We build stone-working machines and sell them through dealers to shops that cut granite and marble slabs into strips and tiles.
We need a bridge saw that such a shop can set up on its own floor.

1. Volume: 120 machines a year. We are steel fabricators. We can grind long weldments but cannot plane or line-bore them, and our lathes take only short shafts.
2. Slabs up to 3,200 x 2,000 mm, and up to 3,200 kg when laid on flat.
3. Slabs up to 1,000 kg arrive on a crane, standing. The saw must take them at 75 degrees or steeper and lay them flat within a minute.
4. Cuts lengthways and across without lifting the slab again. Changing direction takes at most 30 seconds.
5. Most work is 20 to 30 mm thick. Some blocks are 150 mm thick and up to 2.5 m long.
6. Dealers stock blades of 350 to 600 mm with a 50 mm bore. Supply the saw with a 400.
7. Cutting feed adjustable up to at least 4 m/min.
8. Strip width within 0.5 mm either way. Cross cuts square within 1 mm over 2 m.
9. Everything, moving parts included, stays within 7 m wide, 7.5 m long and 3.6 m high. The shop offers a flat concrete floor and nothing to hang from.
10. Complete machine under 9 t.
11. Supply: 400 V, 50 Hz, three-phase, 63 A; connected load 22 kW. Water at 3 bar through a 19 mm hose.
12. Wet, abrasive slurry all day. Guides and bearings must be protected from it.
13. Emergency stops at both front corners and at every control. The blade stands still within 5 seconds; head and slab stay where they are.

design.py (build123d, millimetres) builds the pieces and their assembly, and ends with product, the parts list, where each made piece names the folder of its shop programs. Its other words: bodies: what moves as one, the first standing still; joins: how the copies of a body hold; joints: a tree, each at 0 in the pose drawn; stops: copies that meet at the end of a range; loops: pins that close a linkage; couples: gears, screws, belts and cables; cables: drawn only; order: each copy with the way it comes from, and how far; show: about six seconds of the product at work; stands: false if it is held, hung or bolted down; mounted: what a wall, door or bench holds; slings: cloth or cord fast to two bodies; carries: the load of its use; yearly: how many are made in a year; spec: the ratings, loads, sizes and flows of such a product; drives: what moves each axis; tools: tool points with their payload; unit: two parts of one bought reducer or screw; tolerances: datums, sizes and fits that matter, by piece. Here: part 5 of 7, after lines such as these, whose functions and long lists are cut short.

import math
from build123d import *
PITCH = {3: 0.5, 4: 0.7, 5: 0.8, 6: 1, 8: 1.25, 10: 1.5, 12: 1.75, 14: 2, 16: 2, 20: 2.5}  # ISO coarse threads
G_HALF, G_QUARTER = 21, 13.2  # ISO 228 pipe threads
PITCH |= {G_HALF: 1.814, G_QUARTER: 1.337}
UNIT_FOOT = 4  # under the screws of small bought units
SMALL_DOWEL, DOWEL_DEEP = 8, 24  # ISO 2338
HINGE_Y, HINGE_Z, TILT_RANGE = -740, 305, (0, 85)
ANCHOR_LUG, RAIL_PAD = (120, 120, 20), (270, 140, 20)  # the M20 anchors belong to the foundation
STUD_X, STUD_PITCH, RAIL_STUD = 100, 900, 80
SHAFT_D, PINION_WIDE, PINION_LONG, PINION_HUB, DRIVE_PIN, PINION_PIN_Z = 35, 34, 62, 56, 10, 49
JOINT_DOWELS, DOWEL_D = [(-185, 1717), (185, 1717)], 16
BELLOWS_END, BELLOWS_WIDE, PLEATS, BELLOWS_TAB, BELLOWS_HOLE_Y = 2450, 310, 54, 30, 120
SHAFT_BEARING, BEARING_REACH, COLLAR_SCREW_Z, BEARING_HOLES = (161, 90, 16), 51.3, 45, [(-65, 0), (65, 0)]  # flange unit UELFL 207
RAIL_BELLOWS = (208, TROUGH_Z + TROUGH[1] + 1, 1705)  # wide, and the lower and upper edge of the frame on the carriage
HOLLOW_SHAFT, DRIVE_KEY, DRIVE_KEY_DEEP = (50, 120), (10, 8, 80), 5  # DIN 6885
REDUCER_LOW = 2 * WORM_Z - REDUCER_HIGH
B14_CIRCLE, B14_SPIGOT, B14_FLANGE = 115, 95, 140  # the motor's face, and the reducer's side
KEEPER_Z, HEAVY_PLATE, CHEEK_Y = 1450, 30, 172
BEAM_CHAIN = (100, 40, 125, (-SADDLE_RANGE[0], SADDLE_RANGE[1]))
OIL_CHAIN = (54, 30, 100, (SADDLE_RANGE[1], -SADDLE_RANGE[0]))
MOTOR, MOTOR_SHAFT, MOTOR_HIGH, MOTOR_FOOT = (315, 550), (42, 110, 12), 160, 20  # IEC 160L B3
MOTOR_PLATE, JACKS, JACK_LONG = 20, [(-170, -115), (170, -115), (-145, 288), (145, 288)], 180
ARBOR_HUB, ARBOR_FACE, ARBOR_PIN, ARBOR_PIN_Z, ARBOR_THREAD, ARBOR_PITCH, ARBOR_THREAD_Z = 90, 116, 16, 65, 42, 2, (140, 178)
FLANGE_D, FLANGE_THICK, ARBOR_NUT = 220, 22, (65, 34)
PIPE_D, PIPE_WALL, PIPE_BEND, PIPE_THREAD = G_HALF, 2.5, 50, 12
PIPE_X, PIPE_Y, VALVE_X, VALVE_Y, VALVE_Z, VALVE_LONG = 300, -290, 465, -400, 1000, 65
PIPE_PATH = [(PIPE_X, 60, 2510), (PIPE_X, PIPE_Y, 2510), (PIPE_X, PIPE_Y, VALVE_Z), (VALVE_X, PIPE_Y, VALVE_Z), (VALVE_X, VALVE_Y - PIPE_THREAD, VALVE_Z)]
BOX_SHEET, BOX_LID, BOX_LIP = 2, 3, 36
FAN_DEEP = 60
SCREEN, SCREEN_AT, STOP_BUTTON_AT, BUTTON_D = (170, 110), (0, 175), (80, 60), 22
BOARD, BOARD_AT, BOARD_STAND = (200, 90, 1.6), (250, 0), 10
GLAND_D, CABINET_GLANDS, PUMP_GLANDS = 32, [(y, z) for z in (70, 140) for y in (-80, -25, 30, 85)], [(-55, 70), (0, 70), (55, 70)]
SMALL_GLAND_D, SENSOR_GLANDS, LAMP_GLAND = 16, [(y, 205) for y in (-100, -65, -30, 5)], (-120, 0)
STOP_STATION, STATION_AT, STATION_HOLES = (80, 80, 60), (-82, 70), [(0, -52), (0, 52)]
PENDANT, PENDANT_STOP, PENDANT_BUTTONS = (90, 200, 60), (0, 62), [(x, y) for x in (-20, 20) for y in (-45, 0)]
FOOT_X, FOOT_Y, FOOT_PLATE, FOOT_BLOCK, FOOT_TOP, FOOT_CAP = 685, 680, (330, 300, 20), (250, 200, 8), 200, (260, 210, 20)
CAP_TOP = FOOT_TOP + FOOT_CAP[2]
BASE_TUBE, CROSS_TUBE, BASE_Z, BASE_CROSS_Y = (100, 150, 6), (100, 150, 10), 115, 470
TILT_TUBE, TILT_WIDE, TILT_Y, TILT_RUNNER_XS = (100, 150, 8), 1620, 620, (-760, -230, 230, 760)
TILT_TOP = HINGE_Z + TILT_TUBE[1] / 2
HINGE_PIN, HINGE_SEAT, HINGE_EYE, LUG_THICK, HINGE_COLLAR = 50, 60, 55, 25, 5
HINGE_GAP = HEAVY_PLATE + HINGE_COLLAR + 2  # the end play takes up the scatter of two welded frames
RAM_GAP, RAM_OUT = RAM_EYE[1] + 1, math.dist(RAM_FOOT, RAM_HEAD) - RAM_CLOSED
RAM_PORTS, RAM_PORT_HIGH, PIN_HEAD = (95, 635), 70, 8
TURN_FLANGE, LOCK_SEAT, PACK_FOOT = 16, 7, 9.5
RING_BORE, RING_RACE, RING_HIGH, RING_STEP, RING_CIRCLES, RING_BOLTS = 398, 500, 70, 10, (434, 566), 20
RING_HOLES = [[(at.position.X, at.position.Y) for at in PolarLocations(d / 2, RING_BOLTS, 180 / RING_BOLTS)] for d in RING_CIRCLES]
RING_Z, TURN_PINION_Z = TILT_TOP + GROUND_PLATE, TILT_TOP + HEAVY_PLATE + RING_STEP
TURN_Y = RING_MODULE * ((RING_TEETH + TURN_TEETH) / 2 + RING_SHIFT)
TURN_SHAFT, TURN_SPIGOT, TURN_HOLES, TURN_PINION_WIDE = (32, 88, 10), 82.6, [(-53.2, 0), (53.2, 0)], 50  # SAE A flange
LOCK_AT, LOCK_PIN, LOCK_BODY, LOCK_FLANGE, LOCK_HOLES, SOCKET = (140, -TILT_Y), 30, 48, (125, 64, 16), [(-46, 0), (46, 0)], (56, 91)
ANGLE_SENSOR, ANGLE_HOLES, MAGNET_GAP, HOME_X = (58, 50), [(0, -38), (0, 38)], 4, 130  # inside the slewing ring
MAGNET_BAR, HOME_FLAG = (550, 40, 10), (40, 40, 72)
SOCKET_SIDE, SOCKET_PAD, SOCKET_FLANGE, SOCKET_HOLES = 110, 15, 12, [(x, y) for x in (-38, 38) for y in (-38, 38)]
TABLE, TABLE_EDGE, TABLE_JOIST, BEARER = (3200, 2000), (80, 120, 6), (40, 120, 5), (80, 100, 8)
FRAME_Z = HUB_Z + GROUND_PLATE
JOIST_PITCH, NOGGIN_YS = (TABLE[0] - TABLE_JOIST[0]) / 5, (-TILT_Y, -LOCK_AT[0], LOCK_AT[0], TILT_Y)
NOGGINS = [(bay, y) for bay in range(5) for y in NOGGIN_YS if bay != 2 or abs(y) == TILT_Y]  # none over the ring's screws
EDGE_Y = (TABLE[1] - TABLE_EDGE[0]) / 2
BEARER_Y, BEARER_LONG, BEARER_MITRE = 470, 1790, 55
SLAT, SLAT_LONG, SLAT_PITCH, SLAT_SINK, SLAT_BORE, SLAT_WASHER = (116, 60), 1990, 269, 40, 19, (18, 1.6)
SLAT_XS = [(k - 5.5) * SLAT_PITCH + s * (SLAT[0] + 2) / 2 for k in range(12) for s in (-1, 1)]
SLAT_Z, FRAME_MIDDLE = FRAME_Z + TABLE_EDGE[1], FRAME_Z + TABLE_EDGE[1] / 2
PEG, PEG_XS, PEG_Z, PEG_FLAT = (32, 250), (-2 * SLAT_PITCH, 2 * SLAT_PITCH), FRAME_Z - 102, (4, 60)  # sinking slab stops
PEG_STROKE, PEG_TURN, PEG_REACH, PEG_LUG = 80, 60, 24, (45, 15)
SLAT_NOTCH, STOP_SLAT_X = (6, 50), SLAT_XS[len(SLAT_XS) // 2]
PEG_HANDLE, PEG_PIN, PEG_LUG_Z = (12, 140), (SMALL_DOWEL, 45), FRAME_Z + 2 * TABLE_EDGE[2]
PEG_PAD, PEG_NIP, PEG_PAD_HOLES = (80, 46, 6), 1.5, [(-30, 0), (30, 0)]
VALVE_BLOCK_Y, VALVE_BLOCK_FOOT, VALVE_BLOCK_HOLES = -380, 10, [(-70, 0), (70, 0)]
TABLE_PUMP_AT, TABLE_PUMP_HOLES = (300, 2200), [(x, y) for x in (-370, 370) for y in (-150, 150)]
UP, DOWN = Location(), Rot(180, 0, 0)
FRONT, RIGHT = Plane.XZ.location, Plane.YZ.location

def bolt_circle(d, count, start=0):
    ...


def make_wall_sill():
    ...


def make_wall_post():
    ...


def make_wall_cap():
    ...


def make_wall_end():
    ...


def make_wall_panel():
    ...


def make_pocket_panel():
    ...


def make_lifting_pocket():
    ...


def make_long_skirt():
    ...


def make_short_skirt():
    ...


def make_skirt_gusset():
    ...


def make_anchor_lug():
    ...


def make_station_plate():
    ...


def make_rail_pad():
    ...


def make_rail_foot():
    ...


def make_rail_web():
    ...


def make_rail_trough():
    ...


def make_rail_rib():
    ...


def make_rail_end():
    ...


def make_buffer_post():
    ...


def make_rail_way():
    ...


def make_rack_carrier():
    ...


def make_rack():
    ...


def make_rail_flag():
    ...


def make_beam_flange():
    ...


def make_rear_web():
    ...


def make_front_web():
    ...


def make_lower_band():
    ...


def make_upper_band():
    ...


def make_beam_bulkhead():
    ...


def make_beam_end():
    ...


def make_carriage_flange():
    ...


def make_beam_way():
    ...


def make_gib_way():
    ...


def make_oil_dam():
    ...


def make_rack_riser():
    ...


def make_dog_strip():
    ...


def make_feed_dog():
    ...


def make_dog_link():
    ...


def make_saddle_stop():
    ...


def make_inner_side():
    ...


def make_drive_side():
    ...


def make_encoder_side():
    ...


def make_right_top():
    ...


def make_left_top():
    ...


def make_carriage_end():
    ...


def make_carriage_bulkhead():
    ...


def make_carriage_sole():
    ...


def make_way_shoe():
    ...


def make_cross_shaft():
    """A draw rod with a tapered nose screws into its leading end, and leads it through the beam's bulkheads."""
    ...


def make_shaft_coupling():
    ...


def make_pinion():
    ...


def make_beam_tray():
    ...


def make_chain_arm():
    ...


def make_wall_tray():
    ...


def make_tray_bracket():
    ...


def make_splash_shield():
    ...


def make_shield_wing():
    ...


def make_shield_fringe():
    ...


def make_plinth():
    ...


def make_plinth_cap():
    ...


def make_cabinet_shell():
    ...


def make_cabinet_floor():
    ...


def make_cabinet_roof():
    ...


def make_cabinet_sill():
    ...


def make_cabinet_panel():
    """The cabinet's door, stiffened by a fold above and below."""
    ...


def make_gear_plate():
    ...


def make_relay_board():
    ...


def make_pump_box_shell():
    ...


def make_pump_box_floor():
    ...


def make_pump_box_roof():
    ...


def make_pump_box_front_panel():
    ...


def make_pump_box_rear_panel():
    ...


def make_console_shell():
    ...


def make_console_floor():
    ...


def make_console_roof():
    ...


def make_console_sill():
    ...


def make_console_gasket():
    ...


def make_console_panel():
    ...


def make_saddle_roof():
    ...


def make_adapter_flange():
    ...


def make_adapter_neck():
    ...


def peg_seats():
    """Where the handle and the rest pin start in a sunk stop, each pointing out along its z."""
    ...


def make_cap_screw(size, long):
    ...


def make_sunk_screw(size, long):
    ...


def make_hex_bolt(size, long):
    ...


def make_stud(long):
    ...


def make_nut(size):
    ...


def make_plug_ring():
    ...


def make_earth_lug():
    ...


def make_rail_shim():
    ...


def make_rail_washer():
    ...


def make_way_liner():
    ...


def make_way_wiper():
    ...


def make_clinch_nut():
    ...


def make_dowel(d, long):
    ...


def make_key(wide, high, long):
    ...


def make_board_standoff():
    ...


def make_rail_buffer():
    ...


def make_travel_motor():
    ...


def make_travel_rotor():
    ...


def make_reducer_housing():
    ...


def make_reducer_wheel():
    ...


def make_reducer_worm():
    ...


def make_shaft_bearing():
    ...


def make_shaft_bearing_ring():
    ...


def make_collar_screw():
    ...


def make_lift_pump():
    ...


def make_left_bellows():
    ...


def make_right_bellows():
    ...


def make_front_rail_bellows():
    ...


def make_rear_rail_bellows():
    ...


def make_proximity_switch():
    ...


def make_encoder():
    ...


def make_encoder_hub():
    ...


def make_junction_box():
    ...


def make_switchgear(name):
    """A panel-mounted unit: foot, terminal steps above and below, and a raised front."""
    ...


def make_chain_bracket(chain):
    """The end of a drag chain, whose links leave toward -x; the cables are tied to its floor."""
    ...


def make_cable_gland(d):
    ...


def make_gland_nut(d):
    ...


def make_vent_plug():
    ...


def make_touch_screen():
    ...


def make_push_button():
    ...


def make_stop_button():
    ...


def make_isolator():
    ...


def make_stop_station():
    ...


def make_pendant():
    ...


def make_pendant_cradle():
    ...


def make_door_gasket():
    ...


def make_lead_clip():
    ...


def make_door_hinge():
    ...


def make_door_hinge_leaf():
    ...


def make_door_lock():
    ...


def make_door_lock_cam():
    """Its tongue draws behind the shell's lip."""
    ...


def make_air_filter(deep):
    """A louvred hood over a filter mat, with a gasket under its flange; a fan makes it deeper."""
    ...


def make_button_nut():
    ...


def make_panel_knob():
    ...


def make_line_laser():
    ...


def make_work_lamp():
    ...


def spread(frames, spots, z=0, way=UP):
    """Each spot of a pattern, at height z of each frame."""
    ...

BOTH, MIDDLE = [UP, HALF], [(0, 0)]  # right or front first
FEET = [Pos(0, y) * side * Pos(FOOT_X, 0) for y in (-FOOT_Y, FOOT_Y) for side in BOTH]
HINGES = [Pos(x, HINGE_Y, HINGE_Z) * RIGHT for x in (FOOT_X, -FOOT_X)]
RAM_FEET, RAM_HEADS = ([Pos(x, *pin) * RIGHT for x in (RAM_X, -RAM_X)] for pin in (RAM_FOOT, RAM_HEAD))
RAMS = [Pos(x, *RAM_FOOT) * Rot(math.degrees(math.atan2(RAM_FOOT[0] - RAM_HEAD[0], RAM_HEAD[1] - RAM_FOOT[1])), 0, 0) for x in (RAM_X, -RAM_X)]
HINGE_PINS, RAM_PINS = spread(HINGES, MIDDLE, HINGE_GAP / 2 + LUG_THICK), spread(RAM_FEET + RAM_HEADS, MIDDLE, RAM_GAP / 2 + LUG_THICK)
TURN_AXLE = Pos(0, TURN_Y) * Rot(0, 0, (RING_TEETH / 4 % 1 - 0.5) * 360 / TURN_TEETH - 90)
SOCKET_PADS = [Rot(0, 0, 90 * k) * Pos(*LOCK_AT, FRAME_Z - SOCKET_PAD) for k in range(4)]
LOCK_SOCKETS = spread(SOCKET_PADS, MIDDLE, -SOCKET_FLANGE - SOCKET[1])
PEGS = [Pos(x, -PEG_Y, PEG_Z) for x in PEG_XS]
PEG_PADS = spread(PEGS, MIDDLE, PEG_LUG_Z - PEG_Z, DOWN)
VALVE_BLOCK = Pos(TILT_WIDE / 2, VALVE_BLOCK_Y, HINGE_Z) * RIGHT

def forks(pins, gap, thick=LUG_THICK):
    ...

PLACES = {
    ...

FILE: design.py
    "Foot block": spread(FEET, MIDDLE, (FOOT_TOP + FOOT_PLATE[2]) / 2),
    "Foot cap": spread(FEET, MIDDLE, FOOT_TOP),
    "Base front": [Pos(0, y, BASE_Z) for y in (-FOOT_Y, FOOT_Y)],
    "Base side": [Pos(x, 0, BASE_Z) for x in (FOOT_X, -FOOT_X)],
    "Base cross": [Pos(0, BASE_CROSS_Y, BASE_Z)],
    "Rest pad": [Pos(x, TILT_Y, CAP_TOP) for x in (FOOT_X, -FOOT_X)],
    "Hinge lug": forks(HINGES, HINGE_GAP),
    "Ram foot lug": forks(RAM_FEET, RAM_GAP),
    "Hinge pin": HINGE_PINS,
    "Hinge nipple": spread(HINGE_PINS, MIDDLE, PIN_HEAD),
    "Ram pin": RAM_PINS,
    "Ram nipple": spread(RAM_PINS, MIDDLE, PIN_HEAD),
    "Tilt barrel": RAMS,
    "Tilt rod": spread(RAMS, MIDDLE, RAM_OUT),
    "Table pump": [Pos(*TABLE_PUMP_AT)],
    # Tilt frame
    "Tilt front": [Pos(0, -TILT_Y, HINGE_Z)],
    "Tilt rear": [Pos(0, TILT_Y, HINGE_Z)],
    "Tilt runner": [Pos(x, 0, HINGE_Z) for x in TILT_RUNNER_XS[:-1]],
    "Valve runner": [Pos(TILT_RUNNER_XS[-1], 0, HINGE_Z)],
    "Hinge knuckle": spread(HINGES, MIDDLE, (HINGE_COLLAR - HEAVY_PLATE) / 2),
    "Hinge bush": spread(HINGES, MIDDLE, (HINGE_COLLAR - HEAVY_PLATE) / 2, DOWN),
    "Ram head lug": forks(RAM_HEADS, RAM_GAP),
    "Ring seat": [Pos(0, 0, TILT_TOP)],
    "Slewing inner": [Pos(0, 0, RING_Z)],
    "Ring screw": spread(UP, RING_HOLES[0], RING_Z + RING_HIGH),
    "Turn motor": [Pos(0, TURN_Y, TILT_TOP)],
    "Turn motor screw": spread(Pos(0, TURN_Y), TURN_HOLES, TILT_TOP - TURN_FLANGE, DOWN),
    "Lock cylinder": [Pos(*LOCK_AT, TILT_TOP)],
    "Lock screw": spread(Pos(*LOCK_AT), LOCK_HOLES, TILT_TOP + LOCK_SEAT),
    "Angle sensor": [Pos(0, 0, RING_Z)],
    "Angle sensor screw": spread(UP, ANGLE_HOLES, RING_Z + UNIT_FOOT),
    "Valve block": [VALVE_BLOCK],
    "Valve block screw": spread(VALVE_BLOCK, VALVE_BLOCK_HOLES, VALVE_BLOCK_FOOT),
    # Turning top
    "Lock piston": [Pos(*LOCK_AT, TILT_TOP)],
    "Turn motor shaft": [TURN_AXLE * Pos(0, 0, TILT_TOP)],
    "Turn pinion": [TURN_AXLE * Pos(0, 0, TURN_PINION_Z)],
    "Slewing gear": [Pos(0, 0, RING_Z + RING_STEP)],
    "Hub plate": [Pos(0, 0, FRAME_Z) * DOWN],
    "Hub screw": spread(UP, RING_HOLES[1], FRAME_Z),
    "Magnet bar": [Pos(0, 0, FRAME_Z)],
    "Home flag": [Pos(HOME_X, 0, FRAME_Z - HOME_FLAG[2] / 2)],
    "Angle magnet": [Pos(0, 0, FRAME_Z) * DOWN],
    "Table edge": spread(UP, [(0, -EDGE_Y), (0, EDGE_Y)], FRAME_MIDDLE),
    "Edge cap": spread(UP, [(x, y) for y in (-EDGE_Y, EDGE_Y) for x in (-TABLE[0] / 2, TABLE[0] / 2 - BOX_LID)], FRAME_MIDDLE, RIGHT),
    "Table joist": spread(UP, [((k - 2.5) * JOIST_PITCH, 0) for k in range(6)], FRAME_MIDDLE),
    "Table noggin": spread(UP, [((bay - 2) * JOIST_PITCH, y) for bay, y in NOGGINS], FRAME_MIDDLE),
    "Table bearer": spread(UP, [(0, -BEARER_Y), (0, BEARER_Y)], FRAME_Z - BEARER[1] / 2),
    "Socket pad": SOCKET_PADS,
    "Socket flange": spread(SOCKET_PADS, MIDDLE, -SOCKET_FLANGE),
    "Socket screw": spread(SOCKET_PADS, SOCKET_HOLES, -SOCKET_FLANGE, DOWN),
    "Lock socket": LOCK_SOCKETS,
    "Lock bush": LOCK_SOCKETS,
    "Slab stop lug": [peg * Pos(0, 0, PEG_LUG_Z - PEG_Z + z) * way for peg in PEGS for z, way in ((PEG_LUG[1], Rot(0, 180, 0)), (PEG_STROKE, UP))],
    "Slab stop pad": PEG_PADS,
    "Stop pad screw": spread(PEG_PADS, PEG_PAD_HOLES, PEG_PAD[2]),
    "Slat": [Pos(x, 0, SLAT_Z + SLAT[1] / 2) for x in SLAT_XS if all(abs(x - peg) > SLAT[0] for peg in PEG_XS)],
    "Stop slat": [Pos(x, 0, SLAT_Z + SLAT[1] / 2) * side * Pos(-STOP_SLAT_X, 0) for x in PEG_XS for side in BOTH],
    "Slat screw": spread(UP, [(x, y) for x in SLAT_XS for y in (-EDGE_Y, EDGE_Y)], SLAT_Z + SLAT[1] - SLAT_SINK + SLAT_WASHER[1]),
    "Slab stop": PEGS,
    "Slab stop handle": [peg * peg_seats()[0] for peg in PEGS],
    "Slab stop pin": [peg * peg_seats()[1] for peg in PEGS],
}


def placed(name, piece):
    return [place * piece for place in PLACES[name]]


# ======== What each piece is made of, or bought as


def made(material, finish, **more):
    return {"material": material, "finish": finish, **more}


def bought(standard, **more):
    return {"bought": standard, **more}


def unit(name, material, finish, grams, *threads):
    return {"bought": name, "material": material, "finish": finish, "grams": grams, **({"threads": list(threads)} if threads else {})}


def male(d, z0, z1, at=(0, 0), pitch=None):
    return {"male": True, "d": d, "pitch": pitch or PITCH[d], "from": [*at, z0], "to": [*at, z1]}


def female(d, z0, z1, at=(0, 0), pitch=None):
    return {**male(d, z0, z1, at, pitch), "male": False}


def button_seat(case, at=(0, 0)):
    return female(BUTTON_D, case[2], case[2] - 16, at, pitch=1)


STEEL, C45, ALLOY, STAINLESS = "mild steel S235", "steel C45", "alloy steel 42CrMo4", "stainless steel 304"
IRON, BRONZE, BRASS, ALUMINIUM, RUBBER = "cast iron", "phosphor bronze", "brass C360", "aluminium 6061-T6", "rubber EPDM"
RED, DARK, BLACK, GREY, PALE, WHITE = "#dc3445 paint", "#2a2d36 paint", "#1b1b1d paint", "#5a5b62 paint", "#d9d3c2 paint", "#ebe6e4 paint"
BRIGHT, ZINC, BLACKENED = "steel", "zinc steel", "blackened steel"
GEARMOTOR = "worm gearbox NMRV 075, 60 to 1, 180 N m, keyed hollow shaft 35, with brake motor IEC 90S B14, 400 V 1.1 kW, 1420 rpm, IP55"
MAIN_MOTOR = "foot motor IEC 160L B3, 15 kW, 1460 rpm, 400 V, IP55"
ENCODER = "hollow-shaft encoder 35 with clamp ring, 24 V, 5000 pulses"
LIFT_CYLINDER = "hydraulic cylinder 63/35 x 420, flanged, with load-holding valve, 160 bar"
TILT_CYLINDER = "hydraulic cylinder 80/45 x 480, bronze-bushed eyes for 35 mm pins, load-holding valves on both ports set to 250 bar, rated 250 bar"
LOCK_CYLINDER = "hydraulic locking cylinder 40/30 x 35, ports G1/4 and position switch in its top flange, 160 bar"
OIL_MOTOR = "orbital hydraulic motor 200 cm3, SAE A flange, long shaft 32 x 88, 160 bar"
SLEWING_RING = "slewing ring bearing 011.30.500, sealed, 123 teeth of module 5"
NOSE_BEARING = "angular-contact ball bearing 7210 B-2RS, sealed and greased for life, 50 x 90 x 20"
TAIL_BEARING = "ball bearing 6210-2RS, 50 x 90 x 20"
PINION_BEARING = "ball bearing 6307-2RS, 35 x 80 x 21"
FLANGE_BEARING = "flange bearing unit UELFL 207, self-aligning, sealed and greased for life, with locking collar"
BALL_VALVE = "ball valve G1/2, male-female, butterfly handle"
DOOR_HINGE = "cabinet hinge 80 with a stop at 90 degrees, one leaf to weld and one to screw"
DOOR_LOCK = "quarter-turn cam lock M22 with detent, square key 8, IP65"
GREASE_NIPPLE = unit("straight cone-head grease nipple, M6 x 5.5", "steel", ZINC, 3, male(6, 0, -5.5))
BUTTON_THREAD = male(BUTTON_D, 0, -14, pitch=1)
PUSH_BUTTON = unit("push button 22 mm, 24 V, IP65", "PA6", "green plastic", 40, BUTTON_THREAD)
GROOVED_PIN = unit("grooved pin ISO 8740 10 x 50", "steel", BRIGHT, 30)
STOP_BUTTON = unit("emergency stop 22 mm, two break contacts", "PA6", "red plastic", 70, BUTTON_THREAD)
BUTTON_NUT = unit("lock nut M22 x 1", "brass", "brass", 10, female(BUTTON_D, 0, 6, pitch=1))
NOZZLE_HOSE = unit("jointed coolant hose G1/4", "acetal (POM)", "black plastic", 60, {**male(G_QUARTER, 0, 0), "to": [8, 0, 0]})
PIPE_TIP = Vector(PIPE_PATH[-1]) - Vector(PIPE_PATH[0])
PIPE_START = {**male(G_HALF, 0, 0), "to": [0, -PIPE_THREAD - 4, 0]}
PIPE_END = {**male(G_HALF, 0, 0), "from": list(PIPE_TIP), "to": list(PIPE_TIP + Vector(0, PIPE_THREAD + 4, 0))}

PIECES = {
    "Wall sill": made(STEEL, WHITE),
    "Wall post": made(STEEL, WHITE),
    "Wall cap": made(STEEL, WHITE),
    "Wall end": made(STEEL, WHITE),
    "Wall panel": made(STEEL, WHITE),
    "Pocket panel": made(STEEL, WHITE),
    "Lifting pocket": made(STEEL, BLACK),
    "Long skirt": made(STEEL, WHITE),
    "Short skirt": made(STEEL, WHITE),
    "Skirt gusset": made(STEEL, WHITE),
    "Anchor lug": made(STEEL, BLACK),
    "Rail pad": made(STEEL, BLACK, threads=[female(20, RAIL_PAD[2], 0, (x, 0)) for x in (-STUD_X, STUD_X)]),
    "Rail stud": bought(f"ROD M20x{RAIL_STUD}", finish=BLACKENED),
    "Rail shim": unit("pack of slotted machine shims 260 x 60, 0.05 to 2 thick", STAINLESS, "stainless steel", 550),
    "Rail jack": bought("ISO4017 M16x35", finish=BLACKENED),
    "Rail washer": unit("heavy washer DIN 7349, 21 x 44 x 8", "steel", BLACKENED, 74),
    "Rail nut": bought("ISO4032 M20", finish=BLACKENED),
    "Rail foot": made(STEEL, DARK),
    "Rail web": made(STEEL, DARK),
    "Rail trough": made(STEEL, DARK),
    "Rail rib": made(STEEL, DARK),
    "Rail end": made(STEEL, DARK),
    "Rail way": made(STEEL, BRIGHT),
    "Rail flag": made(STEEL, DARK),
    "Buffer post": made(STEEL, DARK),
    "Rail buffer": unit("rubber buffer 25 x 25, M6 stud", "rubber NBR", "black rubber", 20, male(6, 0, -10)),
    "Rail bellows end screw": bought("ISO4762 M6x16", material=STAINLESS, finish="stainless steel"),
    "Plug ring": unit("sealing ring DIN 7603 12 x 16 x 1.5", "copper", "copper", 1),
    "Drain plug": bought("ISO4017 M12x16"),
    "Rack carrier": made(STEEL, DARK),
    "Rack": made(C45, BRIGHT),
    "Rack screw": bought("ISO4762 M8x45"),
    "Wall tray": made(STEEL, DARK),
    "Supply box": unit("supply box with glands, terminals and earth stud, 400 V 63 A, IP66", "aluminium", GREY, 1300),
    "Supply box screw": bought("ISO4762 M6x10"),
    "Station plate": made(STEEL, WHITE),
    "Isolator": unit("enclosed main switch with glands, 3 pole, 400 V 63 A, lockable, IP65", "PC V0", "red plastic", 1100),
    "Stop station": unit("case with glands for one button, IP66", "PC V0", "yellow plastic", 160, button_seat(STOP_STATION)),
    "Pendant cradle": unit("wall cradle for a pendant", "PA6", "black plastic", 180),
    "Station screw": bought("ISO4762 M6x10", material=STAINLESS, finish="stainless steel"),
    "Pendant": unit("pendant case for five buttons, with 6 m of coiled cord, IP66", "PC V0", "yellow plastic", 450, *[button_seat(PENDANT, at) for at in (PENDANT_STOP, *PENDANT_BUTTONS)]),
    "Pendant button": PUSH_BUTTON,
    "Station stop button": STOP_BUTTON,
    "Beam flange": made(STEEL, DARK),
    "Front web": made(STEEL, DARK),
    "Rear web": made(STEEL, DARK),
    "Lower band": made(STEEL, DARK),
    "Upper band": made(STEEL, DARK),
    "Beam bulkhead": made(STEEL, DARK),
    "Beam end": made(STEEL, DARK),
    "Beam way": made(STEEL, BRIGHT),
    "Gib way": made(STEEL, BRIGHT),
    "Oil dam": made(STEEL, DARK),
    "Rack riser": made(STEEL, DARK),
    "Dog strip": made(ALUMINIUM, "aluminium"),
    "Strip screw": bought("ISO10642 M8x35"),
    "Feed dog": made(STEEL, ZINC),
    "Feed dog screw": bought("ISO4762 M8x20"),
    "Dog link": made(STEEL, ZINC),
    "Saddle stop": made(STEEL, ZINC),
    "Stop screw": bought("ISO4762 M16x60"),

    "Carriage flange": made(STEEL, DARK),
    "Beam bolt": bought("ISO4017 M20x45"),
    "Beam dowel": bought("ISO2338 16x50"),
    "Inner side": made(STEEL, DARK),
    "Encoder side": made(STEEL, DARK),
    "Drive side": made(STEEL, DARK),
    "Right top": made(STEEL, DARK),
    "Left top": made(STEEL, DARK),
    "Carriage end": made(STEEL, DARK),
    "Carriage bulkhead": made(STEEL, DARK),
    "Carriage sole": made(STEEL, DARK),
    "Way wiper": unit("way wiper for a 90 degree vee, lip on a steel carrier", "rubber NBR", "black rubber", 60),
    "Wiper screw": bought("ISO4762 M5x16", material=STAINLESS, finish="stainless steel"),
    "Way shoe": made(IRON, "cast iron"),
    "Way liner": unit("pair of slideway strips 1.5, fine cotton laminate with graphite", "phenolic laminate", "#4a3020 plastic", 25),
    "Shoe screw": bought("ISO4762 M10x50"),
    "Shaft bearing": unit(FLANGE_BEARING, "cast iron", "#2f4f7f paint", 950),
    "Shaft bearing ring": unit(FLANGE_BEARING, "bearing steel 100Cr6", BRIGHT, 350, {**female(8, 0, 0), "from": [0, -27.5, COLLAR_SCREW_Z], "to": [0, -SHAFT_D / 2, COLLAR_SCREW_Z]}),
    "Collar screw": bought("ISO4026 M8x10"),
    "Shaft bearing screw": bought("ISO4762 M14x30"),
    "Cross shaft": made(C45, BRIGHT),
    "Pinion": made(C45, BRIGHT),
    "Pinion pin": GROOVED_PIN,
    "Shaft coupling": made(C45, BRIGHT),
    "Coupling pin": GROOVED_PIN,
    "Front rail bellows": unit(f"way bellows {RAIL_BELLOWS[0]} wide, {PLEATS} pleats, for a rail", "fabric", "#b81f30 fabric", 2600),
    "Rear rail bellows": unit(f"way bellows {RAIL_BELLOWS[0]} wide, {PLEATS} pleats, for a rail", "fabric", "#b81f30 fabric", 2600),
    "Rail bellows screw": bought("ISO4762 M6x16", material=STAINLESS, finish="stainless steel"),
    "Beam tray": made(STEEL, DARK),
    "Tray bracket": made(STEEL, DARK),
    "Tray screw": bought("ISO4762 M10x25"),
    "Chain arm": made(STEEL, DARK),
    "Splash shield": made(STEEL, GREY),
    "Shield wing": made(STEEL, PALE),
    "Shield screw": bought("ISO4762 M8x16"),
    "Shield fringe": made(RUBBER, "#4a4f4c rubber"),
    "Fringe screw": bought("ISO4762 M5x10", material=STAINLESS, finish="stainless steel"),
    "Right bellows": unit(f"way bellows {BELLOWS_WIDE} wide, {PLEATS} pleats, right", "fabric", "#b81f30 fabric", 3500),
    "Left bellows": unit(f"way bellows {BELLOWS_WIDE} wide, {PLEATS} pleats, left", "fabric", "#b81f30 fabric", 3500),
    "Bellows end screw": bought("ISO4762 M6x16"),
    "Bellows saddle screw": bought("ISO4762 M6x16"),
    "Chain bracket": unit("end bracket with strain relief for a drag chain 100 x 40", "PA6-GF30", "black plastic", 80),
    "Oil chain bracket": unit("end bracket with strain relief for a drag chain 54 x 30", "PA6-GF30", "black plastic", 50),
    "Chain screw": bought("ISO4762 M6x10"),
    "Reducer housing": unit(GEARMOTOR, "aluminium", "aluminium", 5400, *[female(8, REDUCER_LOW, REDUCER_LOW + 14, at) for at in bolt_circle(B14_CIRCLE, 4, 45)]),
    "Reducer wheel": unit(GEARMOTOR, "steel", BRIGHT, 2400),
    "Reducer worm": unit(GEARMOTOR, "steel", BRIGHT, 1200),
    "Adapter flange": made(STEEL, GREY),
    "Adapter neck": made(STEEL, GREY),
    "Adapter screw": bought("ISO4762 M8x40"),
    "Reducer screw": bought("ISO4762 M10x35"),
    "Adapter dowel": bought("ISO2338 8x35"),
    "Reducer key": unit("parallel key DIN 6885 A 10 x 8 x 80", "steel C45", BRIGHT, 49),
    "Travel motor": unit(GEARMOTOR, "aluminium", "#9a9ca0 paint", 13000, *[female(8, 0, -16, at) for at in bolt_circle(B14_CIRCLE, 4, 45)]),
    "Travel rotor": unit(GEARMOTOR, "steel", BRIGHT, 5000),
    "Travel motor screw": bought("ISO4762 M8x25"),
    "Encoder": unit(ENCODER, "aluminium", "black paint", 400),
    "Encoder hub": unit(ENCODER, "steel", BRIGHT, 300),
    "Encoder screw": bought("ISO4762 M5x12"),
    "Proximity switch": unit("inductive proximity switch, block 50 x 28, 24 V PNP, 15 mm, IP67", "PBT-GF30", "black plastic", 70),
    "Switch screw": bought("ISO4762 M5x40"),
    "Plinth": made(STEEL, DARK),
    "Plinth cap": made(STEEL, DARK),
    "Plinth screw": bought("ISO4762 M8x12"),
    "Cabinet shell": made(STEEL, GREY),
    "Cabinet floor": made(STEEL, GREY),
    "Cabinet roof": made(STEEL, GREY),
    "Cabinet sill": made(STEEL, GREY),
    "Door hinge": unit(DOOR_HINGE, STEEL, GREY, 110),
    "Hinge nut": bought("CLINCH M5"),
    "Hinge screw": bought("ISO4762 M5x10", material=STAINLESS, finish="stainless steel"),
    "Door gasket": unit("self-adhesive gasket 10 x 6, closed-cell EPDM foam", "foam", "black rubber", 40),
    "Gear plate": made(STEEL, GREY),
    "Main breaker": unit("circuit breaker, 3 pole, 400 V 63 A", "PA6 V0", "light grey plastic", 900),
    "Main contactor": unit("contactor, 3 pole, 400 V 65 A, 24 V coil, mirror contact", "PA6 V0", "dark grey plastic", 1200),
    "Soft starter": unit("soft starter 400 V 15 kW 32 A with DC brake, overload relay and current output", "PC-ABS V0", "dark grey plastic", 2500),
    "Inverter": unit("frequency inverter 400 V 1.5 kW 4.1 A with brake output, safe torque off and RS-485", "PC-ABS V0", "black plastic", 1400),
    "Branch breaker": unit("circuit breaker, 3 pole, 400 V 10 A", "PA6 V0", "light grey plastic", 360),
    "Pump starter": unit("motor starter 400 V 9 A with motor-protective breaker, 24 V coil", "PA6 V0", "light grey plastic", 550),
    "Power supply": unit("power supply 400 V to 24 V 240 W", "aluminium", "aluminium", 1000),
    "Safety relay": unit("safety relay, two channels, 24 V, three instant and two delayed contacts of 6 A", "PA6 V0", "yellow plastic", 350),
    "Controller": unit("PLC, 36 inputs, 24 outputs, 2 counters, 2 analogue inputs, 2 analogue outputs, RS-485, 24 V", "PC-ABS V0", "dark grey plastic", 650),
    "Terminal rail": unit("terminal rail, 80 ways with earth bar, 400 V 63 A", "PA6 V0", "grey plastic", 1100),
    "Switchgear screw": bought("ISO4762 M5x10"),
    "Earth lug": unit("earth ring terminal M5, 6 mm2, toothed", "copper", "nickel", 3),
    "Earth screw": bought("ISO4762 M5x6"),
    "Relay board": made("FR4", "green"),
    "Board standoff": unit("hexagon standoff M3 x 10, male-female", "brass", "brass", 2, male(3, 0, -6), female(3, BOARD_STAND, BOARD_STAND - 7)),
    "Board screw": bought("ISO4762 M3x6"),
    "Cable gland": unit("cable gland M32 x 1.5, IP68", "PA6", "black plastic", 30, male(GLAND_D, 0, -12, pitch=1.5)),
    "Gland nut": unit("lock nut M32 x 1.5", "brass", "brass", 20, female(GLAND_D, 0, 6, pitch=1.5)),
    "Small gland": unit("cable gland M16 x 1.5, IP68", "PA6", "black plastic", 8, male(SMALL_GLAND_D, 0, -12, pitch=1.5)),
    "Small gland nut": unit("lock nut M16 x 1.5", "brass", "brass", 8, female(SMALL_GLAND_D, 0, 6, pitch=1.5)),
    "Pump box shell": made(STEEL, PALE),
    "Pump box floor": made(STEEL, PALE),
    "Pump box roof": made(STEEL, PALE),
    "Vent plug": unit("push-in breather plug for a hole of 18, IP66", "TPE", "grey rubber", 4),
    "Pump box front panel": made(STEEL, PALE),
    "Pump box rear panel": made(STEEL, PALE),
    "Panel knob": unit("knob 40, M5 stud", "bakelite", "black plastic", 25, male(5, 0, -8)),
    "Lift pump": unit("hydraulic power pack 400 V 0.75 kW, 60 bar, 5 l/min, 8 l tank, 24 V valves", "steel", "#2f4f7f paint", 24000),
    "Lift pump screw": bought("ISO4762 M6x20"),
    "Work lamp": unit("LED floodlight 24 V 30 W, IP65", "aluminium", "#8d8f8a paint", 1500),
    "Lamp screw": bought("ISO4762 M5x10"),
    "Console shell": made(STEEL, GREY),
    "Console floor": made(STEEL, GREY),
    "Console roof": made(STEEL, GREY),
    "Console sill": made(STEEL, GREY),
    "Console gasket": made(RUBBER, "black rubber"),
    "Console panel": made(STEEL, GREY),
    "Console screw": bought("ISO4762 M8x16"),
    "Touch screen": unit("touch panel 7 inch, 24 V 8 W, IP65", "PC-ABS V0", "#d8d8d0 plastic", 600),
    "Screen screw": bought("ISO4762 M5x10"),
    "Push button": PUSH_BUTTON,
    "Stop button": STOP_BUTTON,
    "Button nut": BUTTON_NUT,
    "Panel nut": bought("CLINCH M5"),
    "Clinch nut": bought("CLINCH M5"),
    "Panel screw": bought("ISO4762 M5x10"),
    "Line laser": unit("line laser 24 V 50 mW on a swivel foot, IP67", "aluminium", "black paint", 250),
    "Laser screw": bought("ISO4762 M6x12"),
    "Cabinet panel": made(STEEL, GREY),
    "Door hinge leaf": unit(DOOR_HINGE, STEEL, GREY, 80),
    "Door nut": bought("CLINCH M5"),
    "Lead clip": unit("self-adhesive cable clip for a lead of 4", "PA6", "black plastic", 1),
    "Filter fan": unit("filter fan 24 V 6 W, 60 m3/h, IP55", "PC-ABS V0", "light grey plastic", 600),
    "Air filter": unit("inlet filter, IP55", "PC-ABS V0", "light grey plastic", 200),
    "Filter screw": bought("ISO4762 M5x10"),
    "Door lock": unit(DOOR_LOCK, "zinc", "chrome", 45, male(BUTTON_D, 0, 10, pitch=1)),
    "Door lock nut": BUTTON_NUT,
    "Door lock cam": unit(DOOR_LOCK, "steel", ZINC, 50),
    "Saddle roof": made(STEEL, RED),
    "Front cheek": made(STEEL, RED),
    "Rear cheek": made(STEEL, RED),
    "Cheek pad": made(STEEL, RED),
    "Post housing": made(STEEL, RED),
    "Keeper plate": made(STEEL, RED),
    "Saddle dowel": bought("ISO2338 8x45"),
    "Roof screw": bought("ISO4762 M12x50"),
    "Keeper screw": bought("ISO4762 M12x50"),
    "Gib shim": unit("laminated shim 50 x 270 x 2, peels in steps of 0.025", "brass", "brass", 220),
    "Gib": made(IRON, "cast iron"),
    "Gib nipple": GREASE_NIPPLE,
    "Gib wiper": unit("way wiper for a flat of 40, lip on a steel carrier", "rubber NBR", "black rubber", 13),
    "Gib wiper screw": bought("ISO4762 M5x16", material=STAINLESS, finish="stainless steel"),
    "Gib screw": bought("ISO4762 M12x50"),
    "Reducer seat": made(STEEL, RED),
    "Feed shaft": made(C45, BRIGHT),
    "Support washer": unit("support washer DIN 988 S, 35 x 45 x 2.5", "steel", BRIGHT, 12),
    "Feed bearing inner": unit(PINION_BEARING, "bearing steel 100Cr6", BRIGHT, 170),
    "Feed bearing outer": unit(PINION_BEARING, "bearing steel 100Cr6", BRIGHT, 290),
    "Feed spacer": made(STEEL, BRIGHT),
    "Guide bush": made(BRONZE, "bronze"),
    "Post wiper": unit("rod wiper 60 x 70 x 7", "rubber NBR", "black rubber", 10),
    "Guide nipple": GREASE_NIPPLE,
    "Lift barrel": unit(LIFT_CYLINDER, "steel", RED, 11000),
    "Lift barrel screw": bought("ISO4762 M10x35"),
    "Way oiler": unit("hand lubrication pump, 0.2 l", "aluminium", "white paint", 500),
    "Oiler screw": bought("ISO4762 M5x12"),
    "Switch bracket": made(STEEL, BLACK),
    "Bracket screw": bought("ISO4762 M5x12"),
    "Scale reader": unit("guided read head for a magnetic scale, with plastic slides, 24 V, 0.01 mm, IP67", "aluminium", "black paint", 60),
    "Reader screw": bought("ISO4762 M5x40"),
    "Junction box": unit("junction box with glands and terminals, 400 V 40 A, IP66", "aluminium", "black paint", 1100),
    "Junction screw": bought("ISO4762 M6x16"),
    "Tow foot": made(STEEL, RED),
    "Tow arm": made(STEEL, RED),
    "Tow screw": bought("ISO4762 M10x35"),
    "Guide post": made(C45, "chrome"),
    "Top plate": made(STEEL, RED),
    "Bottom plate": made(STEEL, RED),
    "Post bolt": bought("ISO4017 M20x60"),
    "Lift rod": unit(LIFT_CYLINDER, "steel", "chrome", 6000, male(20, HEAVY_PLATE - 4, HEAVY_PLATE + 28)),
    "Lift rod nut": bought("ISO7040 M20"),
    "Lift scale": unit("magnetic scale on a bar, 680 long", "aluminium", "aluminium", 700, female(8, 0, -18)),
    "Scale screw": bought("ISO4762 M8x45"),
    "Jack stud": bought(f"ROD M20x{JACK_LONG}"),
    "Jack nut": bought("ISO4032 M20"),
    "Motor plate": made(STEEL, BLACK),
    "Spindle motor": unit(MAIN_MOTOR, "cast iron", "#2b3138 paint", 95000),
    "Spindle rotor": unit(MAIN_MOTOR, "steel", BRIGHT, 40000, female(16, MOTOR_SHAFT[1], MOTOR_SHAFT[1] - 36)),
    "Motor bolt": bought("ISO4017 M12x55"),
    "Motor nut": bought("ISO7040 M12"),
    "Motor pulley": made(IRON, "cast iron"),
    "Belt": unit("banded V-belt 4/SPB 3650", "rubber", "black rubber", 3600),
    "Belt guard back": made(STEEL, BLACK),
    "Belt back screw": bought("ISO4762 M8x12"),
    "Belt guard": made(STEEL, BLACK),
    "Belt guard end": made(STEEL, BLACK),
    "Belt guard screw": bought("ISO4762 M8x16"),
    "Front cover": made(STEEL, RED),
    "Cover corner": made(STEEL, RED),
    "Cover screw": bought("ISO4762 M8x16"),
    "Arm post": made(STEEL, RED),
    "Cable arm": made(STEEL, RED),
    "Arm cap": made(STEEL, RED),
    "Cable bush": unit("push-in grommet for a hole of 48", "TPE", "black rubber", 6),
    "Water pipe": made(STAINLESS, "stainless steel", threads=[PIPE_START, PIPE_END]),
    "Hose tail": unit("hose tail G1/2 female, with ferrule for a hose of 19", "brass", "nickel", 110, female(G_HALF, 0, PIPE_THREAD)),
    "Pipe clamp": unit("pipe clamp half for 21 mm pipe", "PP", "light grey plastic", 35),
    "Pipe clamp screw": bought("ISO4762 M6x80"),
    "Lift dog": made(STEEL, BLACK),
    "Lift dog screw": bought("ISO4762 M8x20"),
    "Water valve": unit(BALL_VALVE, "brass", "nickel", 200, female(G_HALF, 0, PIPE_THREAD), male(G_HALF, VALVE_LONG, VALVE_LONG + 10)),
    "Water valve handle": unit(BALL_VALVE, "brass", RED, 50),
    "Water manifold": made(BRASS, "nickel"),
    "Manifold plug": unit("screw plug G1/2", "brass", "nickel", 55, male(G_HALF, 0, -10)),
    "Nozzle hose": NOZZLE_HOSE,
    "Rear nozzle hose": NOZZLE_HOSE,
    "Nozzle tip": unit("jointed coolant hose G1/4", "acetal (POM)", "orange plastic", 8),
    "Spindle box": made(STEEL, RED),
    "Spindle box end": made(STEEL, RED),
    "Bearing cartridge": made(C45, BLACKENED),
    "Bearing cap": made(C45, BLACKENED),
    "Cartridge O-ring": bought("ORING 106x2.5", material="rubber NBR"),
    "Cap O-ring": bought("ORING 86x2.5", material="rubber NBR"),
    "Cap screw": bought("ISO4762 M8x45"),
    "Shaft seal": unit("shaft seal 60 x 80 x 8, form A", "rubber NBR", "black rubber", 30),
    "Distance ring": made(STEEL, BRIGHT),
    "Nose bearing outer": unit(NOSE_BEARING, "bearing steel 100Cr6", BRIGHT, 300),
    "Nose bearing inner": unit(NOSE_BEARING, "bearing steel 100Cr6", BRIGHT, 170),
    "Tail bearing outer": unit(TAIL_BEARING, "bearing steel 100Cr6", BRIGHT, 290),
    "Tail bearing inner": unit(TAIL_BEARING, "bearing steel 100Cr6", BRIGHT, 170),
    "Spindle shaft": made(ALLOY, BRIGHT),
    "Bearing spacer": made(STEEL, BRIGHT),
    "Seal sleeve": made(C45, BRIGHT),
    "Spindle key": unit("parallel key DIN 6885 A 14 x 9 x 80", "steel C45", BRIGHT, 76),
    "Spindle pulley": made(IRON, "cast iron"),
    "Pulley washer": made(STEEL, ZINC),
    "Pulley lock washer": unit("lock washer M16, DIN 127 B, 16.2 x 27.4 x 3.5", "steel", ZINC, 9),
    "Pulley screw": bought("ISO4017 M16x35"),
    "End washer": made(STEEL, ZINC),
    "End lock washer": unit("lock washer M12, DIN 127 B, 12.2 x 21.1 x 2.5", "steel", ZINC, 4),
    "End screw": bought("ISO4017 M12x30"),
    "Arbor": made(C45, BLACKENED, threads=[male(ARBOR_THREAD, *ARBOR_THREAD_Z, pitch=ARBOR_PITCH)]),
    "Arbor pin": unit("grooved pin ISO 8740 16 x 80", "steel", ZINC, 125),
    "Blade": unit("segmented diamond saw blade 400 x 50 for granite", "steel", "#5a3428 paint", 2900),
    "Blade flange": made(C45, BLACKENED),
    "Arbor nut": unit("nut ISO 8673 M42 x 2, left hand", "steel", ZINC, 610, female(ARBOR_THREAD, 0, ARBOR_NUT[1], pitch=ARBOR_PITCH)),
    "Guard back": made(STAINLESS, "stainless steel"),
    "Guard back screw": bought("ISO4762 M10x25", material=STAINLESS, finish="stainless steel"),
    "Blade guard": made("aluminium A356", "#cdbfae paint"),
    "Guard hook": unit("shoulder screw DIN 923 M8, shoulder 10 x 6", STAINLESS, "stainless steel", 14, male(8, 0, -11)),
    "Guard screw": bought("ISO4762 M8x20", material=STAINLESS, finish="stainless steel"),
    "Guard flap": made(RUBBER, "#5c5650 rubber"),
    "Flap screw": bought("ISO4762 M5x12", material=STAINLESS, finish="stainless steel"),
    "Foot plate": made(STEEL, BLACK),
    "Foot jack": bought("ISO4017 M20x45", finish=BLACKENED),
    "Foot block": made(STEEL, BLACK),
    "Foot cap": made(STEEL, BLACK),
    "Base front": made(STEEL, BLACK),
    "Base side": made(STEEL, BLACK),
    "Base cross": made(STEEL, BLACK),
    "Rest pad": made(STEEL, BLACK),
    "Hinge lug": made(STEEL, BLACK),
    "Ram foot lug": made(STEEL, BLACK),
    "Hinge pin": made(C45, ZINC),
    "Hinge nipple": GREASE_NIPPLE,
    "Ram pin": made(C45, ZINC),
    "Ram nipple": GREASE_NIPPLE,
    "Tilt barrel": unit(TILT_CYLINDER, "steel", BLACK, 15400),
    "Tilt rod": unit(TILT_CYLINDER, "steel", "chrome", 11100),
    "Table pump": unit("hydraulic power pack 400 V 3.7 kW, 160 bar, 12 l/min, 50 l tank, 24 V valves, proportional flow valve, accumulator with a normally open dump valve", "steel", DARK, 120000),
    "Tilt front": made(STEEL, BLACK),
    "Tilt rear": made(STEEL, BLACK),
    "Tilt runner": made(STEEL, BLACK),
    "Valve runner": made(STEEL, BLACK),
    "Hinge knuckle": made(STEEL, BLACK),
    "Hinge bush": made(BRONZE, "bronze"),
    "Ram head lug": made(STEEL, BLACK),
    "Ring seat": made(STEEL, BLACK),
    "Slewing inner": unit(SLEWING_RING, "steel", BLACKENED, 39000),
    "Ring screw": bought("ISO4762 M16x90"),
    "Turn motor": unit(OIL_MOTOR, "cast iron", BLACK, 8000),
    "Turn motor screw": bought("ISO4762 M12x40"),
    "Lock cylinder": unit(LOCK_CYLINDER, "steel", BLACKENED, 1500),
    "Lock screw": bought("ISO4762 M8x16"),
    "Angle sensor": unit("touchless absolute angle sensor, 14 bit, 24 V, RS-485, IP69", "aluminium", "black paint", 200),
    "Angle sensor screw": bought("ISO4762 M5x12", material=STAINLESS, finish="stainless steel"),
    "Valve block": unit("valve block for turn and lock: two 24 V directional cartridge valves under a splash cap, cross-port reliefs, 12 l/min, 160 bar", "steel", "#7d7770 paint", 4500),
    "Valve block screw": bought("ISO4762 M8x20", material=STAINLESS, finish="stainless steel"),
    "Lock piston": unit(LOCK_CYLINDER, "steel", "chrome", 700),
    "Turn motor shaft": unit(OIL_MOTOR, "steel", BRIGHT, 1500, female(12, TURN_SHAFT[1], TURN_SHAFT[1] - 28)),
    "Turn pinion": made(C45, BLACKENED),
    "Slewing gear": unit(SLEWING_RING, "steel", BLACKENED, 46000, *[female(16, RING_HIGH, RING_HIGH - 32, at) for at in RING_HOLES[1]]),
    "Hub plate": made(STEEL, BLACK),
    "Hub screw": bought("ISO4762 M16x55"),
    "Magnet bar": made(STEEL, BLACK),
    "Home flag": made(STEEL, BLACK),
    "Angle magnet": unit("position magnet for the angle sensor, on a stem M10", STAINLESS, "stainless steel", 120, male(10, 0, -MAGNET_BAR[2])),
    "Table edge": made(STEEL, BLACK),
    "Edge cap": made(STEEL, BLACK),
    "Table joist": made(STEEL, BLACK),
    "Table noggin": made(STEEL, BLACK),
    "Table bearer": made(STEEL, BLACK),
    "Socket pad": made(STEEL, BLACK),
    "Socket flange": made(STEEL, GREY),
    "Socket screw": bought("ISO4762 M12x25"),
    "Lock socket": made(STEEL, GREY),
    "Lock bush": made(BRONZE, "bronze"),
    "Slab stop lug": made(STEEL, BLACK),
    "Slab stop pad": made(RUBBER, "black rubber"),
    "Stop pad screw": bought("ISO4762 M5x16", material=STAINLESS, finish="stainless steel"),
    "Slat": made("pine", "pine"),
    "Stop slat": made("pine", "pine"),
    "Slat screw": unit("socket cap screw M6 x 30 with captive washer 18", STAINLESS, "stainless steel", 11, male(6, -6, -30)),
    "Slab stop": made(C45, BLACKENED),
    "Slab stop handle": bought("ISO2338 12x140", finish=BLACKENED),
    "Slab stop pin": bought("ISO2338 8x45"),
}

if __name__ == "__main__":
    assembly = Compound(children=[
        *placed("Wall sill", make_wall_sill()),  # Wall sill
        *placed("Wall post", make_wall_post()),  # Wall post
        *placed("Wall cap", make_wall_cap()),  # Wall cap
        *placed("Wall end", make_wall_end()),  # Wall end
        *placed("Wall panel", make_wall_panel()),  # Wall panel
        *placed("Pocket panel", make_pocket_panel()),  # Pocket panel
        *placed("Lifting pocket", make_lifting_pocket()),  # Lifting pocket
        *placed("Long skirt", make_long_skirt()),  # Long skirt
        *placed("Short skirt", make_short_skirt()),  # Short skirt
        *placed("Skirt gusset", make_skirt_gusset()),  # Skirt gusset
        *placed("Anchor lug", make_anchor_lug()),  # Anchor lug
        *placed("Rail pad", make_rail_pad()),  # Rail pad
        *placed("Rail stud", make_stud(RAIL_STUD)),  # Rail stud
        *placed("Rail shim", make_rail_shim()),  # Rail shim
        *placed("Rail jack", make_hex_bolt(16, 35)),  # Rail jack
        *placed("Rail washer", make_rail_washer()),  # Rail washer
        *placed("Rail nut", make_nut(20)),  # Rail nut
        *placed("Rail foot", make_rail_foot()),  # Rail foot
        *placed("Rail web", make_rail_web()),  # Rail web
        *placed("Rail trough", make_rail_trough()),  # Rail trough
        *placed("Rail rib", make_rail_rib()),  # Rail rib
        *placed("Rail end", make_rail_end()),  # Rail end
        *placed("Rail way", make_rail_way()),  # Rail way
        *placed("Rail flag", make_rail_flag()),  # Rail flag
        *placed("Buffer post", make_buffer_post()),  # Buffer post
        *placed("Rail buffer", make_rail_buffer()),  # Rail buffer
        *placed("Rail bellows end screw", make_cap_screw(6, 16)),  # Rail bellows end screw
        *placed("Plug ring", make_plug_ring()),  # Plug ring
        *placed("Drain plug", make_hex_bolt(12, 16)),  # Drain plug
        *placed("Rack carrier", make_rack_carrier()),  # Rack carrier
        *placed("Rack", make_rack()),  # Rack
        *placed("Rack screw", make_cap_screw(8, 45)),  # Rack screw
        *placed("Wall tray", make_wall_tray()),  # Wall tray
        *placed("Supply box", make_junction_box()),  # Supply box
        *placed("Supply box screw", make_cap_screw(6, 10)),  # Supply box screw
        *placed("Station plate", make_station_plate()),  # Station plate
        *placed("Isolator", make_isolator()),  # Isolator
        *placed("Stop station", make_stop_station()),  # Stop station
        *placed("Pendant cradle", make_pendant_cradle()),  # Pendant cradle
        *placed("Station screw", make_cap_screw(6, 10)),  # Station screw
        *placed("Pendant", make_pendant()),  # Pendant
        *placed("Pendant button", make_push_button()),  # Pendant button
        *placed("Station stop button", make_stop_button()),  # Station stop button
        *placed("Beam flange", make_beam_flange()),  # Beam flange
        *placed("Front web", make_front_web()),  # Front web
        *placed("Rear web", make_rear_web()),  # Rear web
        *placed("Lower band", make_lower_band()),  # Lower band
        *placed("Upper band", make_upper_band()),  # Upper band
        *placed("Beam bulkhead", make_beam_bulkhead()),  # Beam bulkhead
        *placed("Beam end", make_beam_end()),  # Beam end
        *placed("Beam way", make_beam_way()),  # Beam way
        *placed("Gib way", make_gib_way()),  # Gib way
        *placed("Oil dam", make_oil_dam()),  # Oil dam
        *placed("Rack riser", make_rack_riser()),  # Rack riser
        *placed("Dog strip", make_dog_strip()),  # Dog strip
        *placed("Strip screw", make_sunk_screw(8, 35)),  # Strip screw
        *placed("Feed dog", make_feed_dog()),  # Feed dog
        *placed("Feed dog screw", make_cap_screw(8, 20)),  # Feed dog screw
        *placed("Dog link", make_dog_link()),  # Dog link
        *placed("Saddle stop", make_saddle_stop()),  # Saddle stop
        *placed("Stop screw", make_cap_screw(16, 60)),  # Stop screw
        *placed("Carriage flange", make_carriage_flange()),  # Carriage flange
        *placed("Beam bolt", make_hex_bolt(20, 45)),  # Beam bolt
        *placed("Beam dowel", make_dowel(DOWEL_D, 50)),  # Beam dowel
        *placed("Inner side", make_inner_side()),  # Inner side
        *placed("Encoder side", make_encoder_side()),  # Encoder side
        *placed("Drive side", make_drive_side()),  # Drive side
        *placed("Right top", make_right_top()),  # Right top
        *placed("Left top", make_left_top()),  # Left top
        *placed("Carriage end", make_carriage_end()),  # Carriage end
        *placed("Carriage bulkhead", make_carriage_bulkhead()),  # Carriage bulkhead
        *placed("Carriage sole", make_carriage_sole()),  # Carriage sole
        *placed("Way wiper", make_way_wiper()),  # Way wiper
        *placed("Wiper screw", make_cap_screw(5, 16)),  # Wiper screw
        *placed("Way shoe", make_way_shoe()),  # Way shoe
        *placed("Way liner", make_way_liner()),  # Way liner
        *placed("Shoe screw", make_cap_screw(10, 50)),  # Shoe screw
        *placed("Shaft bearing", make_shaft_bearing()),  # Shaft bearing
        *placed("Shaft bearing ring", make_shaft_bearing_ring()),  # Shaft bearing ring
        *placed("Collar screw", make_collar_screw()),  # Collar screw
        *placed("Shaft bearing screw", make_cap_screw(14, 30)),  # Shaft bearing screw
        *placed("Cross shaft", make_cross_shaft()),  # Cross shaft
        *placed("Pinion", make_pinion()),  # Pinion
        *placed("Pinion pin", make_dowel(DRIVE_PIN, 50)),  # Pinion pin
        *placed("Shaft coupling", make_shaft_coupling()),  # Shaft coupling
        *placed("Coupling pin", make_dowel(DRIVE_PIN, 50)),  # Coupling pin
        *placed("Front rail bellows", make_front_rail_bellows()),  # Front rail bellows
        *placed("Rear rail bellows", make_rear_rail_bellows()),  # Rear rail bellows
        *placed("Rail bellows screw", make_cap_screw(6, 16)),  # Rail bellows screw
        *placed("Beam tray", make_beam_tray()),  # Beam tray
        *placed("Tray bracket", make_tray_bracket()),  # Tray bracket
        *placed("Tray screw", make_cap_screw(10, 25)),  # Tray screw
        *placed("Chain arm", make_chain_arm()),  # Chain arm
        *placed("Splash shield", make_splash_shield()),  # Splash shield
        *placed("Shield wing", make_shield_wing()),  # Shield wing
        *placed("Shield screw", make_cap_screw(8, 16)),  # Shield screw
        *placed("Shield fringe", make_shield_fringe()),  # Shield fringe
        *placed("Fringe screw", make_cap_screw(5, 10)),  # Fringe screw
        *placed("Right bellows", make_right_bellows()),  # Right bellows
        *placed("Left bellows", make_left_bellows()),  # Left bellows
        *placed("Bellows end screw", make_cap_screw(6, 16)),  # Bellows end screw
        *placed("Bellows saddle screw", make_cap_screw(6, 16)),  # Bellows saddle screw
        *placed("Chain bracket", make_chain_bracket(BEAM_CHAIN)),  # Chain bracket
        *placed("Oil chain bracket", make_chain_bracket(OIL_CHAIN)),  # Oil chain bracket
        *placed("Chain screw", make_cap_screw(6, 10)),  # Chain screw
        *placed("Reducer housing", make_reducer_housing()),  # Reducer housing
        *placed("Reducer wheel", make_reducer_wheel()),  # Reducer wheel
        *placed("Reducer worm", make_reducer_worm()),  # Reducer worm
        *placed("Adapter flange", make_adapter_flange()),  # Adapter flange
        *placed("Adapter neck", make_adapter_neck()),  # Adapter neck
        *placed("Adapter screw", make_cap_screw(8, 40)),  # Adapter screw
        *placed("Reducer screw", make_cap_screw(10, 35)),  # Reducer screw
        *placed("Adapter dowel", make_dowel(SMALL_DOWEL, 35)),  # Adapter dowel
        *placed("Reducer key", make_key(*DRIVE_KEY)),  # Reducer key
        *placed("Travel motor", make_travel_motor()),  # Travel motor
        *placed("Travel rotor", make_travel_rotor()),  # Travel rotor
        *placed("Travel motor screw", make_cap_screw(8, 25)),  # Travel motor screw
        *placed("Encoder", make_encoder()),  # Encoder
        *placed("Encoder hub", make_encoder_hub()),  # Encoder hub
        *placed("Encoder screw", make_cap_screw(5, 12)),  # Encoder screw
        *placed("Proximity switch", make_proximity_switch()),  # Proximity switch
        *placed("Switch screw", make_cap_screw(5, 40)),  # Switch screw
        *placed("Plinth", make_plinth()),  # Plinth
        *placed("Plinth cap", make_plinth_cap()),  # Plinth cap
        *placed("Plinth screw", make_cap_screw(8, 12)),  # Plinth screw
        *placed("Cabinet shell", make_cabinet_shell()),  # Cabinet shell
        *placed("Cabinet floor", make_cabinet_floor()),  # Cabinet floor
        *placed("Cabinet roof", make_cabinet_roof()),  # Cabinet roof
        *placed("Cabinet sill", make_cabinet_sill()),  # Cabinet sill
        *placed("Door hinge", make_door_hinge()),  # Door hinge
        *placed("Hinge nut", make_clinch_nut()),  # Hinge nut
        *placed("Hinge screw", make_cap_screw(5, 10)),  # Hinge screw
        *placed("Door gasket", make_door_gasket()),  # Door gasket
        *placed("Gear plate", make_gear_plate()),  # Gear plate
        *placed("Main breaker", make_switchgear("Main breaker")),  # Main breaker
        *placed("Main contactor", make_switchgear("Main contactor")),  # Main contactor
        *placed("Soft starter", make_switchgear("Soft starter")),  # Soft starter
        *placed("Inverter", make_switchgear("Inverter")),  # Inverter
        *placed("Branch breaker", make_switchgear("Branch breaker")),  # Branch breaker
        *placed("Pump starter", make_switchgear("Pump starter")),  # Pump starter
        *placed("Power supply", make_switchgear("Power supply")),  # Power supply
        *placed("Safety relay", make_switchgear("Safety relay")),  # Safety relay
        *placed("Controller", make_switchgear("Controller")),  # Controller
        *placed("Terminal rail", make_switchgear("Terminal rail")),  # Terminal rail
        *placed("Switchgear screw", make_cap_screw(5, 10)),  # Switchgear screw
        *placed("Earth lug", make_earth_lug()),  # Earth lug
        *placed("Earth screw", make_cap_screw(5, 6)),  # Earth screw
        *placed("Relay board", make_relay_board()),  # Relay board
        *placed("Board standoff", make_board_standoff()),  # Board standoff
        *placed("Board screw", make_cap_screw(3, 6)),  # Board screw
        *placed("Cable gland", make_cable_gland(GLAND_D)),  # Cable gland
        *placed("Gland nut", make_gland_nut(GLAND_D)),  # Gland nut
        *placed("Small gland", make_cable_gland(SMALL_GLAND_D)),  # Small gland
        *placed("Small gland nut", make_gland_nut(SMALL_GLAND_D)),  # Small gland nut
        *placed("Pump box shell", make_pump_box_shell()),  # Pump box shell
        *placed("Pump box floor", make_pump_box_floor()),  # Pump box floor
        *placed("Pump box roof", make_pump_box_roof()),  # Pump box roof
        *placed("Vent plug", make_vent_plug()),  # Vent plug
        *placed("Pump box front panel", make_pump_box_front_panel()),  # Pump box front panel
        *placed("Pump box rear panel", make_pump_box_rear_panel()),  # Pump box rear panel
        *placed("Panel knob", make_panel_knob()),  # Panel knob
        *placed("Lift pump", make_lift_pump()),  # Lift pump
        *placed("Lift pump screw", make_cap_screw(6, 20)),  # Lift pump screw
        *placed("Work lamp", make_work_lamp()),  # Work lamp
        *placed("Lamp screw", make_cap_screw(5, 10)),  # Lamp screw
        *placed("Console shell", make_console_shell()),  # Console shell
        *placed("Console floor", make_console_floor()),  # Console floor
        *placed("Console roof", make_console_roof()),  # Console roof
        *placed("Console sill", make_console_sill()),  # Console sill
        *placed("Console gasket", make_console_gasket()),  # Console gasket
        *placed("Console panel", make_console_panel()),  # Console panel
        *placed("Console screw", make_cap_screw(8, 16)),  # Console screw
        *placed("Touch screen", make_touch_screen()),  # Touch screen
        *placed("Screen screw", make_cap_screw(5, 10)),  # Screen screw
        *placed("Push button", make_push_button()),  # Push button
        *placed("Stop button", make_stop_button()),  # Stop button
        *placed("Button nut", make_button_nut()),  # Button nut
        *placed("Panel nut", make_clinch_nut()),  # Panel nut
        *placed("Clinch nut", make_clinch_nut()),  # Clinch nut
        *placed("Panel screw", make_cap_screw(5, 10)),  # Panel screw
        *placed("Line laser", make_line_laser()),  # Line laser
        *placed("Laser screw", make_cap_screw(6, 12)),  # Laser screw
        *placed("Cabinet panel", make_cabinet_panel()),  # Cabinet panel
        *placed("Door hinge leaf", make_door_hinge_leaf()),  # Door hinge leaf
        *placed("Door nut", make_clinch_nut()),  # Door nut
        *placed("Lead clip", make_lead_clip()),  # Lead clip
        *placed("Filter fan", make_air_filter(FAN_DEEP)),  # Filter fan
        *placed("Air filter", make_air_filter(20)),  # Air filter
        *placed("Filter screw", make_cap_screw(5, 10)),  # Filter screw
        *placed("Door lock", make_door_lock()),  # Door lock
        *placed("Door lock nut", make_button_nut()),  # Door lock nut
        *placed("Door lock cam", make_door_lock_cam()),  # Door lock cam
        *placed("Saddle roof", make_saddle_roof()),  # Saddle roof
